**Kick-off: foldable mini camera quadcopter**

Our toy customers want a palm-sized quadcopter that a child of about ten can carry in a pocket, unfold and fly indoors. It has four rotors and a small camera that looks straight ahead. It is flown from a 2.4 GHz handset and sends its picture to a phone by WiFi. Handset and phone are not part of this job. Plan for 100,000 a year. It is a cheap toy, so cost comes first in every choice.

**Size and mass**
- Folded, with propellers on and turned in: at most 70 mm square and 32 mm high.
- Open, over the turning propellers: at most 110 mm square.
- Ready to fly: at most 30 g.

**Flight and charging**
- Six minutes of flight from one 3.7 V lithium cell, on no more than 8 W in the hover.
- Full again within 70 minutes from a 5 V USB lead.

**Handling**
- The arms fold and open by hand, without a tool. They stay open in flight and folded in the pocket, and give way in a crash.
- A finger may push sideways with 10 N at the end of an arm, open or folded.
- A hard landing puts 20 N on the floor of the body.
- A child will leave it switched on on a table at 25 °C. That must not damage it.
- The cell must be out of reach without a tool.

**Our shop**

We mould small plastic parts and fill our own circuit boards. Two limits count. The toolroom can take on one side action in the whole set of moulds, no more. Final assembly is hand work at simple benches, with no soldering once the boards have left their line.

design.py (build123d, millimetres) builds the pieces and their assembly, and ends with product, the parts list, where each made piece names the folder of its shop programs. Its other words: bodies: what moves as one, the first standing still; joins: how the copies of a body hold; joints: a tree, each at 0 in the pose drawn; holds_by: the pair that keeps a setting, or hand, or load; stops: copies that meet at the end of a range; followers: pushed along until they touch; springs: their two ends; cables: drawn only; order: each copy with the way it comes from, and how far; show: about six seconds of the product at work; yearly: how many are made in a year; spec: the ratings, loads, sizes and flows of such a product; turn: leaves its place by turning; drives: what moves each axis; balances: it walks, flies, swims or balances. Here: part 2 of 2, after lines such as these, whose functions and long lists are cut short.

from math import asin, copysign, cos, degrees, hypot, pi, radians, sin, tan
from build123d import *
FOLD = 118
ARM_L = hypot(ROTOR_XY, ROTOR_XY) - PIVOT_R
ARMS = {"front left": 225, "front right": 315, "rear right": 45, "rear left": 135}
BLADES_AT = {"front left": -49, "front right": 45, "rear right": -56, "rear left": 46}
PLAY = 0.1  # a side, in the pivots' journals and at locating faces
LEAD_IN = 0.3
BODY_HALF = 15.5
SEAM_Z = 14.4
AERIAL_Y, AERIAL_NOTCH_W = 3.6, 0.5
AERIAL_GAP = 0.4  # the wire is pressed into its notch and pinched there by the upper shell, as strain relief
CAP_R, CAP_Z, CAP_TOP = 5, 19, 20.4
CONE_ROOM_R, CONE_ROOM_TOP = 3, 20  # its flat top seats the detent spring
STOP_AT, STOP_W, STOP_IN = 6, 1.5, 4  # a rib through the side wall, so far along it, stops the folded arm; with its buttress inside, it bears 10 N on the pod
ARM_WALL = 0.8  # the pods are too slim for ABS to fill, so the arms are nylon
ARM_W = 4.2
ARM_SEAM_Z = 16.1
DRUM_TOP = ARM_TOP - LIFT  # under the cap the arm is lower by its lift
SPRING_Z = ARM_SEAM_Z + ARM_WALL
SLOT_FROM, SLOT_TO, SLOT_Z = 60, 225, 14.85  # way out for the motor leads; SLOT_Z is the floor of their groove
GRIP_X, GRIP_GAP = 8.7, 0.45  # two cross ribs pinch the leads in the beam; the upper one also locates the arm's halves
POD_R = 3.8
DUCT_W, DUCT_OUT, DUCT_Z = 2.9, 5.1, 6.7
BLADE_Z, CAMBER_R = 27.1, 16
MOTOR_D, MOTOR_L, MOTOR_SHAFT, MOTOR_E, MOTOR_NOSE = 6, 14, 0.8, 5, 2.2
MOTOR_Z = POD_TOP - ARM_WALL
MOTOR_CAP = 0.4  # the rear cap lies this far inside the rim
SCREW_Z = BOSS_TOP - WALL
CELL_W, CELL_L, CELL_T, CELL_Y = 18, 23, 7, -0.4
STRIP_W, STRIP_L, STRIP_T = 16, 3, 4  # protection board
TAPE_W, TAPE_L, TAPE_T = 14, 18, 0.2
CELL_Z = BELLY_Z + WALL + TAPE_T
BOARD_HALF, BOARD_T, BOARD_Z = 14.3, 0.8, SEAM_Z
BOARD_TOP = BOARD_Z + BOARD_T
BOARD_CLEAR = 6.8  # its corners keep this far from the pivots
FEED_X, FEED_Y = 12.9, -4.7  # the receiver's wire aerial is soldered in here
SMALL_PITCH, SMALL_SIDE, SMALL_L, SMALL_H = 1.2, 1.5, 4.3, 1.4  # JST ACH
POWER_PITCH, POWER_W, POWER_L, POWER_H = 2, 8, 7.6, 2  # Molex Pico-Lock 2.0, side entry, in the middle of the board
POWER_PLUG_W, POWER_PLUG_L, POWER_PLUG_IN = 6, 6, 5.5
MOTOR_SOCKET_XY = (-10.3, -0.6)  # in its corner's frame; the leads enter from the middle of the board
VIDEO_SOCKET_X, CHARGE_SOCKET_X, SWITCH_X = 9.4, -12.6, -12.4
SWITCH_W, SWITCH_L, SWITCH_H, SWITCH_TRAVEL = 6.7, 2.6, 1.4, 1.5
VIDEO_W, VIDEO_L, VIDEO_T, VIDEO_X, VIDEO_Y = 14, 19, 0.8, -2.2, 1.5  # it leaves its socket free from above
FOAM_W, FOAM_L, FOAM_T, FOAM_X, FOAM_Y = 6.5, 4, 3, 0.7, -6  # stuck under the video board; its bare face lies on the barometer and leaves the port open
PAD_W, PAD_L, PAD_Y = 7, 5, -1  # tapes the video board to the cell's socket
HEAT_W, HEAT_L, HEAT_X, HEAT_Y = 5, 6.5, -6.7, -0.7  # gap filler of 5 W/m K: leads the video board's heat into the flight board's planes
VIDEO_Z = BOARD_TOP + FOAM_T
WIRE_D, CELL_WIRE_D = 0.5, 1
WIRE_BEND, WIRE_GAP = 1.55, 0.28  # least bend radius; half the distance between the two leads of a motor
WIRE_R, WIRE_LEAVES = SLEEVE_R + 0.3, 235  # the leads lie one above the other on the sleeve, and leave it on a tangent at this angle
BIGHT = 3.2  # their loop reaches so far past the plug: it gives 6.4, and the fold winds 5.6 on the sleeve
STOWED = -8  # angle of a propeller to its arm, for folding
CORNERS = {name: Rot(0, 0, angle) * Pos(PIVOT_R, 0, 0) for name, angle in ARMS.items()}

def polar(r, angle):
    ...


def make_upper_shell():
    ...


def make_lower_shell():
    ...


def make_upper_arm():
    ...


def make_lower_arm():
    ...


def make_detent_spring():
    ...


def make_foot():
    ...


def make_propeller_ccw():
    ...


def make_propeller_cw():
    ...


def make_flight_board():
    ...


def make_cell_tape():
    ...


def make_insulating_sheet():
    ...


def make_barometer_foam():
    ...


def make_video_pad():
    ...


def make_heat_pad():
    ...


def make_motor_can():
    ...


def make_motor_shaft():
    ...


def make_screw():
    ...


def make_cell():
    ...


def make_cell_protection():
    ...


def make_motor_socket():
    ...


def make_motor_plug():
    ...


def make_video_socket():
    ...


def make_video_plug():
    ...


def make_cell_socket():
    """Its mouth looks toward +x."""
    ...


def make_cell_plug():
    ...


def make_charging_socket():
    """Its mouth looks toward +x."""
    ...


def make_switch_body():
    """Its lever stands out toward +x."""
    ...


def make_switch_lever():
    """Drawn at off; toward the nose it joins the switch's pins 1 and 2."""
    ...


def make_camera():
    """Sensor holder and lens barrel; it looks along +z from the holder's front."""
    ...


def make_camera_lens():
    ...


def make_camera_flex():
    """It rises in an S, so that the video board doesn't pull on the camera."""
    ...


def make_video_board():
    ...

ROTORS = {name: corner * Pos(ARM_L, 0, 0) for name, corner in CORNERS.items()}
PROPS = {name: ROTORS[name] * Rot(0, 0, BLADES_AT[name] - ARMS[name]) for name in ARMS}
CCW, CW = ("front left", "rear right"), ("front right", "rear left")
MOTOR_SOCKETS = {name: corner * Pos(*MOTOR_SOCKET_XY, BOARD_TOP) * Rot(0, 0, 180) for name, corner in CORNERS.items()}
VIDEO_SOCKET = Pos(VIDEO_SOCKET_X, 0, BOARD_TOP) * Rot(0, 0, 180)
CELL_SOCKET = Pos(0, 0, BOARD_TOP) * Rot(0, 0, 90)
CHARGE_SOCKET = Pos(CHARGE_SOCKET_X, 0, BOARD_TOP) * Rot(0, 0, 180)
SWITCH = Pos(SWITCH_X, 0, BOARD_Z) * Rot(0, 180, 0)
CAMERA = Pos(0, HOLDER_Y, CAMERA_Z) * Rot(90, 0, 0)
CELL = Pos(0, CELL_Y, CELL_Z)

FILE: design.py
if __name__ == "__main__":
    upper_arm, lower_arm, foot, can, shaft, screw = make_upper_arm(), make_lower_arm(), make_foot(), make_motor_can(), make_motor_shaft(), make_screw()
    ccw, cw, motor_socket, motor_plug, spring = make_propeller_ccw(), make_propeller_cw(), make_motor_socket(), make_motor_plug(), make_detent_spring()
    assembly = Compound(children=[
        Location() * make_lower_shell(),  # Lower shell-1
        Location() * make_upper_shell(),  # Upper shell-1
        *[corner * upper_arm for corner in CORNERS.values()],  # Upper arm
        *[corner * lower_arm for corner in CORNERS.values()],  # Lower arm
        *[rotor * foot for rotor in ROTORS.values()],  # Foot
        *[corner * Pos(0, 0, SPRING_Z) * spring for corner in CORNERS.values()],  # Detent spring
        *[ROTORS[name] * Pos(0, 0, MOTOR_Z) * can for name in CCW],  # Motor can CCW
        *[ROTORS[name] * Pos(0, 0, MOTOR_Z) * can for name in CW],  # Motor can CW
        *[ROTORS[name] * Pos(0, 0, MOTOR_Z) * shaft for name in CCW],  # Motor shaft CCW
        *[ROTORS[name] * Pos(0, 0, MOTOR_Z) * shaft for name in CW],  # Motor shaft CW
        *[PROPS[name] * ccw for name in CCW],  # Propeller CCW
        *[PROPS[name] * cw for name in CW],  # Propeller CW
        *[corner * Pos(0, 0, SCREW_Z) * Rot(180, 0, 0) * screw for corner in CORNERS.values()],  # Screw
        Pos(0, CELL_Y, CELL_Z - TAPE_T) * make_cell_tape(),  # Cell tape-1
        CELL * make_cell(),  # Cell-1
        CELL * make_cell_protection(),  # Cell protection-1
        CELL * Pos(0, 0, CELL_T) * make_insulating_sheet(),  # Insulating sheet-1
        Pos(0, 0, BOARD_Z) * make_flight_board(),  # Flight board-1
        *[place * motor_socket for place in MOTOR_SOCKETS.values()],  # Motor socket
        *[place * motor_plug for place in MOTOR_SOCKETS.values()],  # Motor plug
        CELL_SOCKET * make_cell_socket(),  # Cell socket-1
        CELL_SOCKET * make_cell_plug(),  # Cell plug-1
        VIDEO_SOCKET * make_video_socket(),  # Video socket-1
        VIDEO_SOCKET * make_video_plug(),  # Video plug-1
        CHARGE_SOCKET * make_charging_socket(),  # Charging socket-1
        SWITCH * make_switch_body(),  # Switch body-1
        SWITCH * make_switch_lever(),  # Switch lever-1
        Pos(FOAM_X, FOAM_Y, BOARD_TOP) * make_barometer_foam(),  # Barometer foam-1
        Pos(0, PAD_Y, BOARD_TOP + POWER_H) * make_video_pad(),  # Video pad-1
        Pos(HEAT_X, HEAT_Y, BOARD_TOP) * make_heat_pad(),  # Heat pad-1
        Pos(VIDEO_X, VIDEO_Y, VIDEO_Z) * make_video_board(),  # Video board-1
        Location() * make_camera_flex(),  # Camera flex-1
        CAMERA * make_camera(),  # Camera-1
        CAMERA * make_camera_lens(),  # Camera lens-1
    ])

BLACK = "#262628 plastic"
MOTOR = "coreless motor 6 x 14, shaft 0.8, 3.7 V, 0.8 A, 48000 rpm"
MOTOR_CCW, MOTOR_CW = f"{MOTOR}, anticlockwise, white and black leads", f"{MOTOR}, clockwise, red and blue leads"  # as seen on the shaft, with white or red on plus
CELL_UNIT = "lithium polymer pouch cell 701826, 3.7 V, 250 mAh, 30 C, with protection board and thermistor"  # the thermistor lies on that board and cuts the cell off there, so two leads come out
SWITCH_UNIT = "slide switch SPDT, 6.7 x 2.6, surface mount, side lever 2.5"
CAMERA_UNIT = "WiFi camera module, 0.3 MP, 3.7 V, 0.3 A, with chip aerial and 20 mm leads"
NUMBER = {name: k + 1 for k, name in enumerate(ARMS)}
HAND = {**{name: f"CCW-{k + 1}" for k, name in enumerate(CCW)}, **{name: f"CW-{k + 1}" for k, name in enumerate(CW)}}
PROP_OF, CAN_OF, SHAFT_OF = ({name: f"{piece} {HAND[name]}" for name in ARMS} for piece in ("Propeller", "Motor can", "Motor shaft"))
SENSE = {name: 1 if name in CCW else -1 for name in ARMS}
UP, DOWN = [0, 0, 1], [0, 0, -1]
FOLDED = CORNERS["front right"] * Rot(0, 0, FOLD)


def point(place, x, y, z):
    return list((place * Pos(x, y, z)).position)


def way(place, x, y, z):
    return list((Pos(-place.position) * place * Pos(x, y, z)).position)


def copies(piece):
    return [f"{piece}-{k}" for k in NUMBER.values()]


def cable(d, colour, stations, place=Location(), sheath="pvc"):
    """stations: body, point and direction, in the frame of place."""
    return {"d": d, "finish": f"{colour} {sheath}", "through": [[body, point(place, *at), way(place, *heading)] for body, at, heading in stations]}


def motor_lead(name, side, colour):
    """From the motor's rear cap up the duct, through the grip, clockwise round the sleeve, and in a free loop past the socket and back into the plug.
    It is drawn with all its slack: folding winds it on the sleeve and shortens the loop, whose bend keeps its radius."""
    arm, y, gripped = f"arm {name}", side * WIRE_GAP, SLOT_Z + GRIP_GAP / 2
    cap, low, rise = MOTOR_Z - MOTOR_L + MOTOR_CAP, DUCT_Z + ARM_WALL + LEAD_IN, ARM_L - DUCT_OUT + ARM_WALL + WIRE_D / 2 + PLAY
    wound, plugged = (SLOT_Z + ARM_SEAM_Z) / 2 + y, BOARD_TOP + SMALL_H / 2
    turn = degrees(asin(WIRE_BEND / (WIRE_R + WIRE_BEND)))
    on_sleeve = lambda body, angle: (body, (*polar(WIRE_R, angle), wound), (*polar(1, angle - 90), 0))
    socket_x, socket_y = MOTOR_SOCKET_XY
    mouth, beside, heading = socket_x - SMALL_L / 2, socket_y + 2 * WIRE_BEND, polar(1, WIRE_LEAVES - 90)
    on_tangent = lambda far, z: ("frame", tuple(Vector(*polar(WIRE_R, WIRE_LEAVES), z) + Vector(*heading) * far), (*heading, 0))
    stacked_x, half_twist = (WIRE_R + WIRE_BEND) * cos(radians(turn)), polar(y, 45)
    return cable(WIRE_D, colour, [
        (arm, (ARM_L + 0.7, y, cap), (-0.45, 0, -0.9)),
        (arm, (ARM_L - 0.75, y, low), (-1, 0, 0)),
        (arm, (rise + WIRE_BEND, y, low), (-1, 0, 0)),
        (arm, (rise, y, low + WIRE_BEND), UP),
        (arm, (rise, y, gripped - WIRE_BEND), UP),
        (arm, (rise - WIRE_BEND, y, gripped), (-1, 0, 0)),
        (arm, (GRIP_X - ARM_WALL / 2, y, gripped), (-1, 0, 0)),
        (arm, ((GRIP_X + stacked_x) / 2, half_twist[0], (gripped + wound - y) / 2 + half_twist[1]), (-1, 0, 0)),
        (arm, (stacked_x, 0, wound), (-1, 0, 0)),
        on_sleeve(arm, -turn),
        on_sleeve(arm, -60),
        on_sleeve(arm, WIRE_LEAVES + 15),
        on_sleeve("frame", WIRE_LEAVES),
        on_tangent(WIRE_R, wound),
        on_tangent(BOARD_CLEAR, plugged + y),
        ("frame", (socket_x, beside, plugged + y), (-1, 0, 0)),
        ("frame", (mouth - BIGHT, beside, plugged + y), (-1, 0, 0)),
        ("frame", (mouth - BIGHT - WIRE_BEND, beside - WIRE_BEND, plugged + y), (0, -1, 0)),
        ("frame", (mouth - BIGHT, socket_y, plugged + y), (1, 0, 0)),
        ("frame", (mouth, socket_y - side * SMALL_PITCH / 2, plugged), (1, 0, 0)),
    ], CORNERS[name])


def cell_lead(side, colour):
    """From one end of the protection board inward, up through the board's notch and forward. Its 16 mm bow up while the plug is held behind the socket."""
    x, y, z = side * POWER_PITCH / 2, CELL_Y + (CELL_L + STRIP_L) / 2, BOARD_TOP + POWER_H / 2
    return cable(CELL_WIRE_D, colour, [
        ("frame", (side * (STRIP_W / 2 - 0.7), y, CELL_Z + (CELL_T + STRIP_T) / 2), (-side * 0.95, 0, 0.3)),
        ("frame", (side * 4, y, 11.7), (-side * 0.9, 0, 0.45)),
        ("frame", (side * 1.5, y - 0.7, 14.7), (-side * 0.3, -0.4, 0.85)),
        ("frame", (x, y - 4, z + 0.6), (0, -1, 0)),
        ("frame", (x, POWER_L / 2 - POWER_PLUG_IN + POWER_PLUG_L, z), (0, -1, 0)),
    ], sheath="silicone")


def video_lead(k, colour):
    """Up past the video board's edge and across its top to the pads on its far side, so that the plug can be lifted clear of its socket."""
    x, y, z, top = VIDEO_SOCKET_X - SMALL_L / 2, (k - 1.5) * SMALL_PITCH, BOARD_TOP + SMALL_H / 2, VIDEO_Z + VIDEO_T
    pads = VIDEO_X - VIDEO_W / 2 + 1.5
    return cable(WIRE_D, colour, [
        ("frame", (x, y, z), (-1, 0, 0)),
        ("frame", (x - WIRE_BEND, y, z + WIRE_BEND), UP),
        ("frame", (x - WIRE_BEND, y, top), UP),
        ("frame", (x - 2 * WIRE_BEND, y, top + WIRE_BEND), (-1, 0, 0)),
        ("frame", (pads + WIRE_BEND, y, top + WIRE_BEND), (-1, 0, 0)),
        ("frame", (pads, y, top), DOWN),
    ])


def receiver_aerial():
    """20 mm of wire behind a loading coil. It runs under the flight board, whose planes screen it from the video board, and its last 8 mm stand out of the right side."""
    low, out = BOARD_Z - WIRE_BEND, SEAM_Z - AERIAL_GAP / 2
    return cable(WIRE_D, "black", [
        ("frame", (FEED_X, FEED_Y, BOARD_Z), DOWN),
        ("frame", (FEED_X - 0.2, FEED_Y + WIRE_BEND, low), (-0.2, 1, 0)),
        ("frame", (FEED_X - 1, AERIAL_Y - 2.4, low + 0.2), (0, 1, 0.2)),
        ("frame", (BODY_HALF - 1.5, AERIAL_Y, out), (1, 0, 0)),
        ("frame", (BODY_HALF + 3, AERIAL_Y, out), (1, 0, 0)),
        ("frame", (BODY_HALF + 7, AERIAL_Y + 2, out), (0.7, 0.7, 0)),
    ])


def arm_steps(name):
    k = NUMBER[name]
    return {"group": f"arm {name}", "steps": [
        {"put": [f"Upper arm-{k}"]},
        {"put": [CAN_OF[name], SHAFT_OF[name]], "from": DOWN, "travel": 15},
        {"put": [f"Lower arm-{k}"], "from": DOWN, "travel": 12},
        {"put": [f"Foot-{k}"], "from": DOWN, "travel": 5}]}


def rotors(angle):
    return {f"rotor {name}": angle(name) for name in ARMS}


def stowed(name):
    """The shortest turn that lays a propeller along its arm."""
    return SENSE[name] * ((STOWED + ARMS[name] - BLADES_AT[name] + 90) % 180 - 90)


product = {
    "name": "Foldable mini camera quadcopter",
    "yearly": 100000,
    "pieces": {
        "Upper shell": {"folder": "upper_shell", "material": "ABS", "finish": "#77767a paint"},
        "Lower shell": {"folder": "lower_shell", "material": "ABS", "finish": BLACK},
        "Upper arm": {"folder": "upper_arm", "material": "PA6", "finish": BLACK},
        "Lower arm": {"folder": "lower_arm", "material": "PA6", "finish": BLACK},
        "Foot": {"folder": "foot", "material": "TPE", "finish": "black rubber"},
        "Propeller CCW": {"folder": "propeller_ccw", "material": "PA6", "finish": "#3a393b plastic"},
        "Propeller CW": {"folder": "propeller_cw", "material": "PA6", "finish": "#3a393b plastic"},
        "Flight board": {"folder": "flight_board", "material": "FR4", "finish": "green"},
        "Detent spring": {"folder": "detent_spring", "material": "stainless steel 304", "finish": "stainless steel"},
        "Cell tape": {"folder": "cell_tape", "material": "foam", "finish": "white foam"},
        "Insulating sheet": {"folder": "insulating_sheet", "material": "PET", "finish": "clear"},
        "Barometer foam": {"folder": "barometer_foam", "material": "foam", "finish": "black foam"},
        "Video pad": {"folder": "video_pad", "material": "foam", "finish": "white foam"},
        "Heat pad": {"folder": "heat_pad", "material": "silicone", "finish": "grey rubber"},
        "Motor can CCW": {"bought": MOTOR_CCW, "material": "steel, nickel plated", "finish": "nickel", "grams": 1.6},
        "Motor can CW": {"bought": MOTOR_CW, "material": "steel, nickel plated", "finish": "nickel", "grams": 1.6},
        "Motor shaft CCW": {"bought": MOTOR_CCW, "material": "stainless steel", "finish": "steel", "grams": 0.065},
        "Motor shaft CW": {"bought": MOTOR_CW, "material": "stainless steel", "finish": "steel", "grams": 0.065},
        "Screw": {"bought": "TAPPING 1.4x8"},
        "Cell": {"bought": CELL_UNIT, "material": "foil pouch, lithium polymer", "finish": "silver foil", "grams": 6.1},
        "Cell protection": {"bought": CELL_UNIT, "material": "circuit board under polyimide tape", "finish": "yellow tape", "grams": 0.4},
        "Motor socket": {"bought": "board socket JST ACH, 2 ways, 2 A", "material": "nylon", "finish": "dark grey plastic", "grams": 0.03},
        "Motor plug": {"bought": "keyed plug JST ACH, 2 ways, 2 A", "material": "nylon", "finish": "dark grey plastic", "grams": 0.03},
        "Video socket": {"bought": "board socket JST ACH, 4 ways, 2 A", "material": "nylon", "finish": "dark grey plastic", "grams": 0.05},
        "Video plug": {"bought": "keyed plug JST ACH, 4 ways, 2 A", "material": "nylon", "finish": "dark grey plastic", "grams": 0.05},
        "Cell socket": {"bought": "board socket Molex Pico-Lock 2.0, 2 ways, side entry, 6.5 A", "material": "nylon", "finish": "black plastic", "grams": 0.14},
        "Cell plug": {"bought": "keyed plug Molex Pico-Lock 2.0, 2 ways, 6.5 A", "material": "nylon", "finish": "black plastic", "grams": 0.12},
        "Charging socket": {"bought": "board socket JST SH, 2 ways, side entry, 1 A", "material": "nylon", "finish": "#f0ead8 plastic", "grams": 0.06},
        "Switch body": {"bought": SWITCH_UNIT, "material": "zinc steel", "finish": "zinc steel", "grams": 0.08},
        "Switch lever": {"bought": SWITCH_UNIT, "material": "pom", "finish": "black plastic", "grams": 0.01},
        "Video board": {"bought": CAMERA_UNIT, "material": "FR4", "finish": "#1c3f6e plastic", "grams": 1.5},
        "Camera flex": {"bought": CAMERA_UNIT, "material": "polyimide", "finish": "#c8801e plastic", "grams": 0.03},
        "Camera": {"bought": CAMERA_UNIT, "material": "PC", "finish": "#121214 plastic", "grams": 0.3},
        "Camera lens": {"bought": CAMERA_UNIT, "material": "glass", "finish": "#23234f plastic", "grams": 0.01},
    },
    "bodies": {
        "frame": ["Lower shell-1", "Upper shell-1"],
        **{f"arm {name}": [f"Upper arm-{k}", f"Lower arm-{k}", f"Foot-{k}", CAN_OF[name]] for name, k in NUMBER.items()},
        **{f"rotor {name}": [SHAFT_OF[name], PROP_OF[name]] for name in ARMS},
        "switch lever": ["Switch lever-1"],
    },
    "joins": [
        *[[CAN_OF[name], f"Upper arm-{k}", "press"] for name, k in NUMBER.items()],
        *[[f"Lower arm-{k}", f"Upper arm-{k}", "snap"] for k in NUMBER.values()],
        *[[f"Foot-{k}", f"Lower arm-{k}", "snap"] for k in NUMBER.values()],
        *[[PROP_OF[name], SHAFT_OF[name], "press"] for name in ARMS],
        *[[part, "Flight board-1", "solder"] for part in (*copies("Motor socket"), "Cell socket-1", "Video socket-1", "Charging socket-1", "Switch body-1")],
        # The plugs are pushed home by hand and held by their own catches
        *[[plug_, socket_, "press"] for plug_, socket_ in (*zip(copies("Motor plug"), copies("Motor socket")), ("Cell plug-1", "Cell socket-1"), ("Video plug-1", "Video socket-1"))],
        ["Cell protection-1", "Cell-1", "glue"],  # it comes welded to the cell's tabs and taped over
        ["Camera-1", "Lower shell-1", "glue"],  # a drop in its cradle
        # Self-adhesive faces of the die-cut pieces
        ["Cell tape-1", "Lower shell-1", "glue"], ["Cell-1", "Cell tape-1", "glue"], ["Insulating sheet-1", "Cell-1", "glue"],
        ["Video pad-1", "Cell socket-1", "glue"], ["Video board-1", "Video pad-1", "glue"], ["Barometer foam-1", "Video board-1", "glue"], ["Heat pad-1", "Flight board-1", "glue"],
    ],
    "joints": [
        # An arm turns on its post, and rises on it as far as the teeth lift it
        *[{"name": f"fold {name}", "type": "turn-slide", "on": "frame", "moves": f"arm {name}", "at": point(CORNERS[name], 0, 0, ARM_SEAM_Z), "axis": UP,
           "range": {"turn": [0, FOLD], "slide": [0, CAP_Z - DRUM_TOP]}, "holds_by": ["Lower shell-1", f"Lower arm-{k}"]} for name, k in NUMBER.items()],
        *[{"name": f"rotor {name}", "type": "hinge", "on": f"arm {name}", "moves": f"rotor {name}", "at": point(ROTORS[name], 0, 0, MOTOR_Z), "axis": [0, 0, SENSE[name]]} for name in ARMS],
        {"name": "power", "type": "slide", "on": "frame", "moves": "switch lever", "at": point(SWITCH, 0, 0, SWITCH_H / 2), "axis": [0, -1, 0], "range": [0, SWITCH_TRAVEL]},
    ],
    "stops": [{"joint": f"fold {name}.turn", "at": angle, "between": [f"Lower arm-{k}", "Lower shell-1"]} for name, k in NUMBER.items() for angle in (0, FOLD)],
    "followers": [{"joint": f"fold {name}.slide", "between": [f"Lower arm-{k}", "Lower shell-1"], "toward": -1} for name, k in NUMBER.items()],
    "springs": [{"copy": f"Detent spring-{k}", "from": [f"arm {name}", point(CORNERS[name], 0, 0, SPRING_Z)], "to": ["frame", point(CORNERS[name], 0, 0, CONE_ROOM_TOP)]} for name, k in NUMBER.items()],
    # 0.69 mN m an ampere: 0.8 A running and 1.6 A stalled, less 0.1 A idle. The speed is the 48000 rpm without load.
    # With its propeller at 3.7 V: 25000 rpm and 0.107 N, so 1.6 times the weight in all. Hovering: 19000 rpm and 1.9 A from the cell, for nearly 7 minutes.
    "drives": [{"joint": f"rotor {name}", "by": [CAN_OF[name], SHAFT_OF[name]], "rated": 0.00048, "peak": 0.001, "speed": 288000, "brake": False} for name in ARMS],
    "balances": True,
    # Rails
    #   VBAT  3.7 V from the cell through its protection board, 3.7 A at full throttle, about 5.5 A with all motors stalled and the cell sagging: 1 mm leads to J1 (6.5 A)
    #   VCHG  5 V from the USB lead at J2: the charger U6 fills the cell at 0.29 A in 55 to 60 minutes, losing about 0.4 W into the ground plane; the red lamp D9 beside the socket shines until the cell is full
    #   VSW   3.7 V behind the power transistor Q5, which the slide switch SW1 works: motors, video board (switched by U1 through the transistor Q6), regulator, front lights (switched by U1)
    #   +3V0  3.0 V, 40 mA from the regulator U5: processor U1, inertial sensor U2, barometer U3, receiver U4 with its wire aerial, rear lights
    # Loads
    #   rotors: low-side transistors Q1 to Q4 (5.7 A) with flyback diodes, sockets J3 to J6 (2 A), two 0.5 mm leads through each arm; no brakes or encoders
    #   video board: 0.3 A and a serial line from J7 by four leads; the camera by its flexible strip
    #     once the rotors have stood still for two minutes, U1 opens Q6 and holds the serial line low, until SW1 is switched off and on
    #   stop: SW1 cuts VSW and so all drives; the transmitter's stop key acts through U4 and U1
    "cables": [
        *[motor_lead(name, side, colour) for name in ARMS for side, colour in zip((1, -1), ("black", "white") if name in CCW else ("blue", "red"))],
        cell_lead(1, "red"), cell_lead(-1, "black"),
        *[video_lead(k, colour) for k, colour in enumerate(("white", "yellow", "black", "red"))],
        receiver_aerial(),
    ],
    "order": [
        *[arm_steps(name) for name in ARMS],
        {"group": "flight board", "steps": [
            {"put": ["Flight board-1"]},
            {"put": [*copies("Motor socket"), "Cell socket-1", "Video socket-1", "Charging socket-1"], "from": UP, "travel": 5},
            {"put": ["Switch body-1", "Switch lever-1"], "from": DOWN, "travel": 5}]},
        {"group": "camera set", "steps": [
            {"put": ["Video board-1", "Camera flex-1", "Camera-1", "Camera lens-1"]},
            {"put": ["Barometer foam-1"], "from": DOWN, "travel": 6}]},
        {"put": ["Lower shell-1"]},
        {"put": ["Cell tape-1"], "from": UP, "travel": 16},
        {"put": ["Cell-1", "Cell protection-1"], "from": UP, "travel": 16},
        {"put": ["Insulating sheet-1"], "from": UP, "travel": 10},
        {"put": ["@flight board"], "from": UP, "travel": 10},
        {"put": ["Cell plug-1"], "path": [[0, POWER_PLUG_IN + 0.5, 0], [0, 0, 3]]},
        *[{"put": [f"@arm {name}"], "from": UP, "travel": 16} for name in ARMS],
        {"put": copies("Motor plug"), "from": UP, "travel": 3},
        {"put": ["Video pad-1", "Heat pad-1"], "from": UP, "travel": 6},
        {"put": ["@camera set"], "from": UP, "travel": 10},  # its plug hangs on its leads, and is pushed home next
        {"put": ["Video plug-1"], "from": UP, "travel": 3},
        {"put": copies("Detent spring"), "from": UP, "travel": 6},
        {"put": ["Upper shell-1"], "from": UP, "travel": 16},
        {"put": copies("Screw"), "from": DOWN, "travel": 10},
        {"put": list(PROP_OF.values()), "from": UP, "travel": 8},
    ],
    "show": [
        {"move": rotors(stowed), "seconds": 0.5},
        {"move": {f"fold {name}.turn": FOLD for name in ARMS}, "seconds": 1.3},
        {"move": {f"fold {name}.turn": 0 for name in ARMS}, "seconds": 1.3},
        {"move": {"power": SWITCH_TRAVEL}, "seconds": 0.3},
        {"light": True, "seconds": 0.3},
        {"move": rotors(lambda name: 2880), "seconds": 2.8, "steady": True},
    ],
    "spec": {"grams": 26, "size": [None, None, 29], "volts": 3.7, "watts": 8, "run_hours": 0.1,
             # Thrust on a full cell, a finger that pushes an open arm against its stop, a hard landing, and that finger's force at the stop of a folded arm
             "loads": [*({"on": prop, "newtons": 0.12, "way": UP, "at": point(ROTORS[name], 0, 0, BLADE_Z)} for name, prop in PROP_OF.items()),
                       {"on": "Lower arm-1", "newtons": 10, "way": way(ROTORS["front left"], 0, -1, 0), "at": point(ROTORS["front left"], 0, POD_R, SEAM_Z)},
                       {"on": "Lower shell-1", "newtons": 20, "way": DOWN, "at": [0, 0, CELL_Z - TAPE_T]},
                       {"on": "Lower shell-1", "newtons": round(10 * ARM_L / STOP_AT), "way": way(FOLDED, 0, 1, 0), "at": point(FOLDED, STOP_AT, ARM_W / 2, SEAM_Z - LEAD_IN)}]},
}
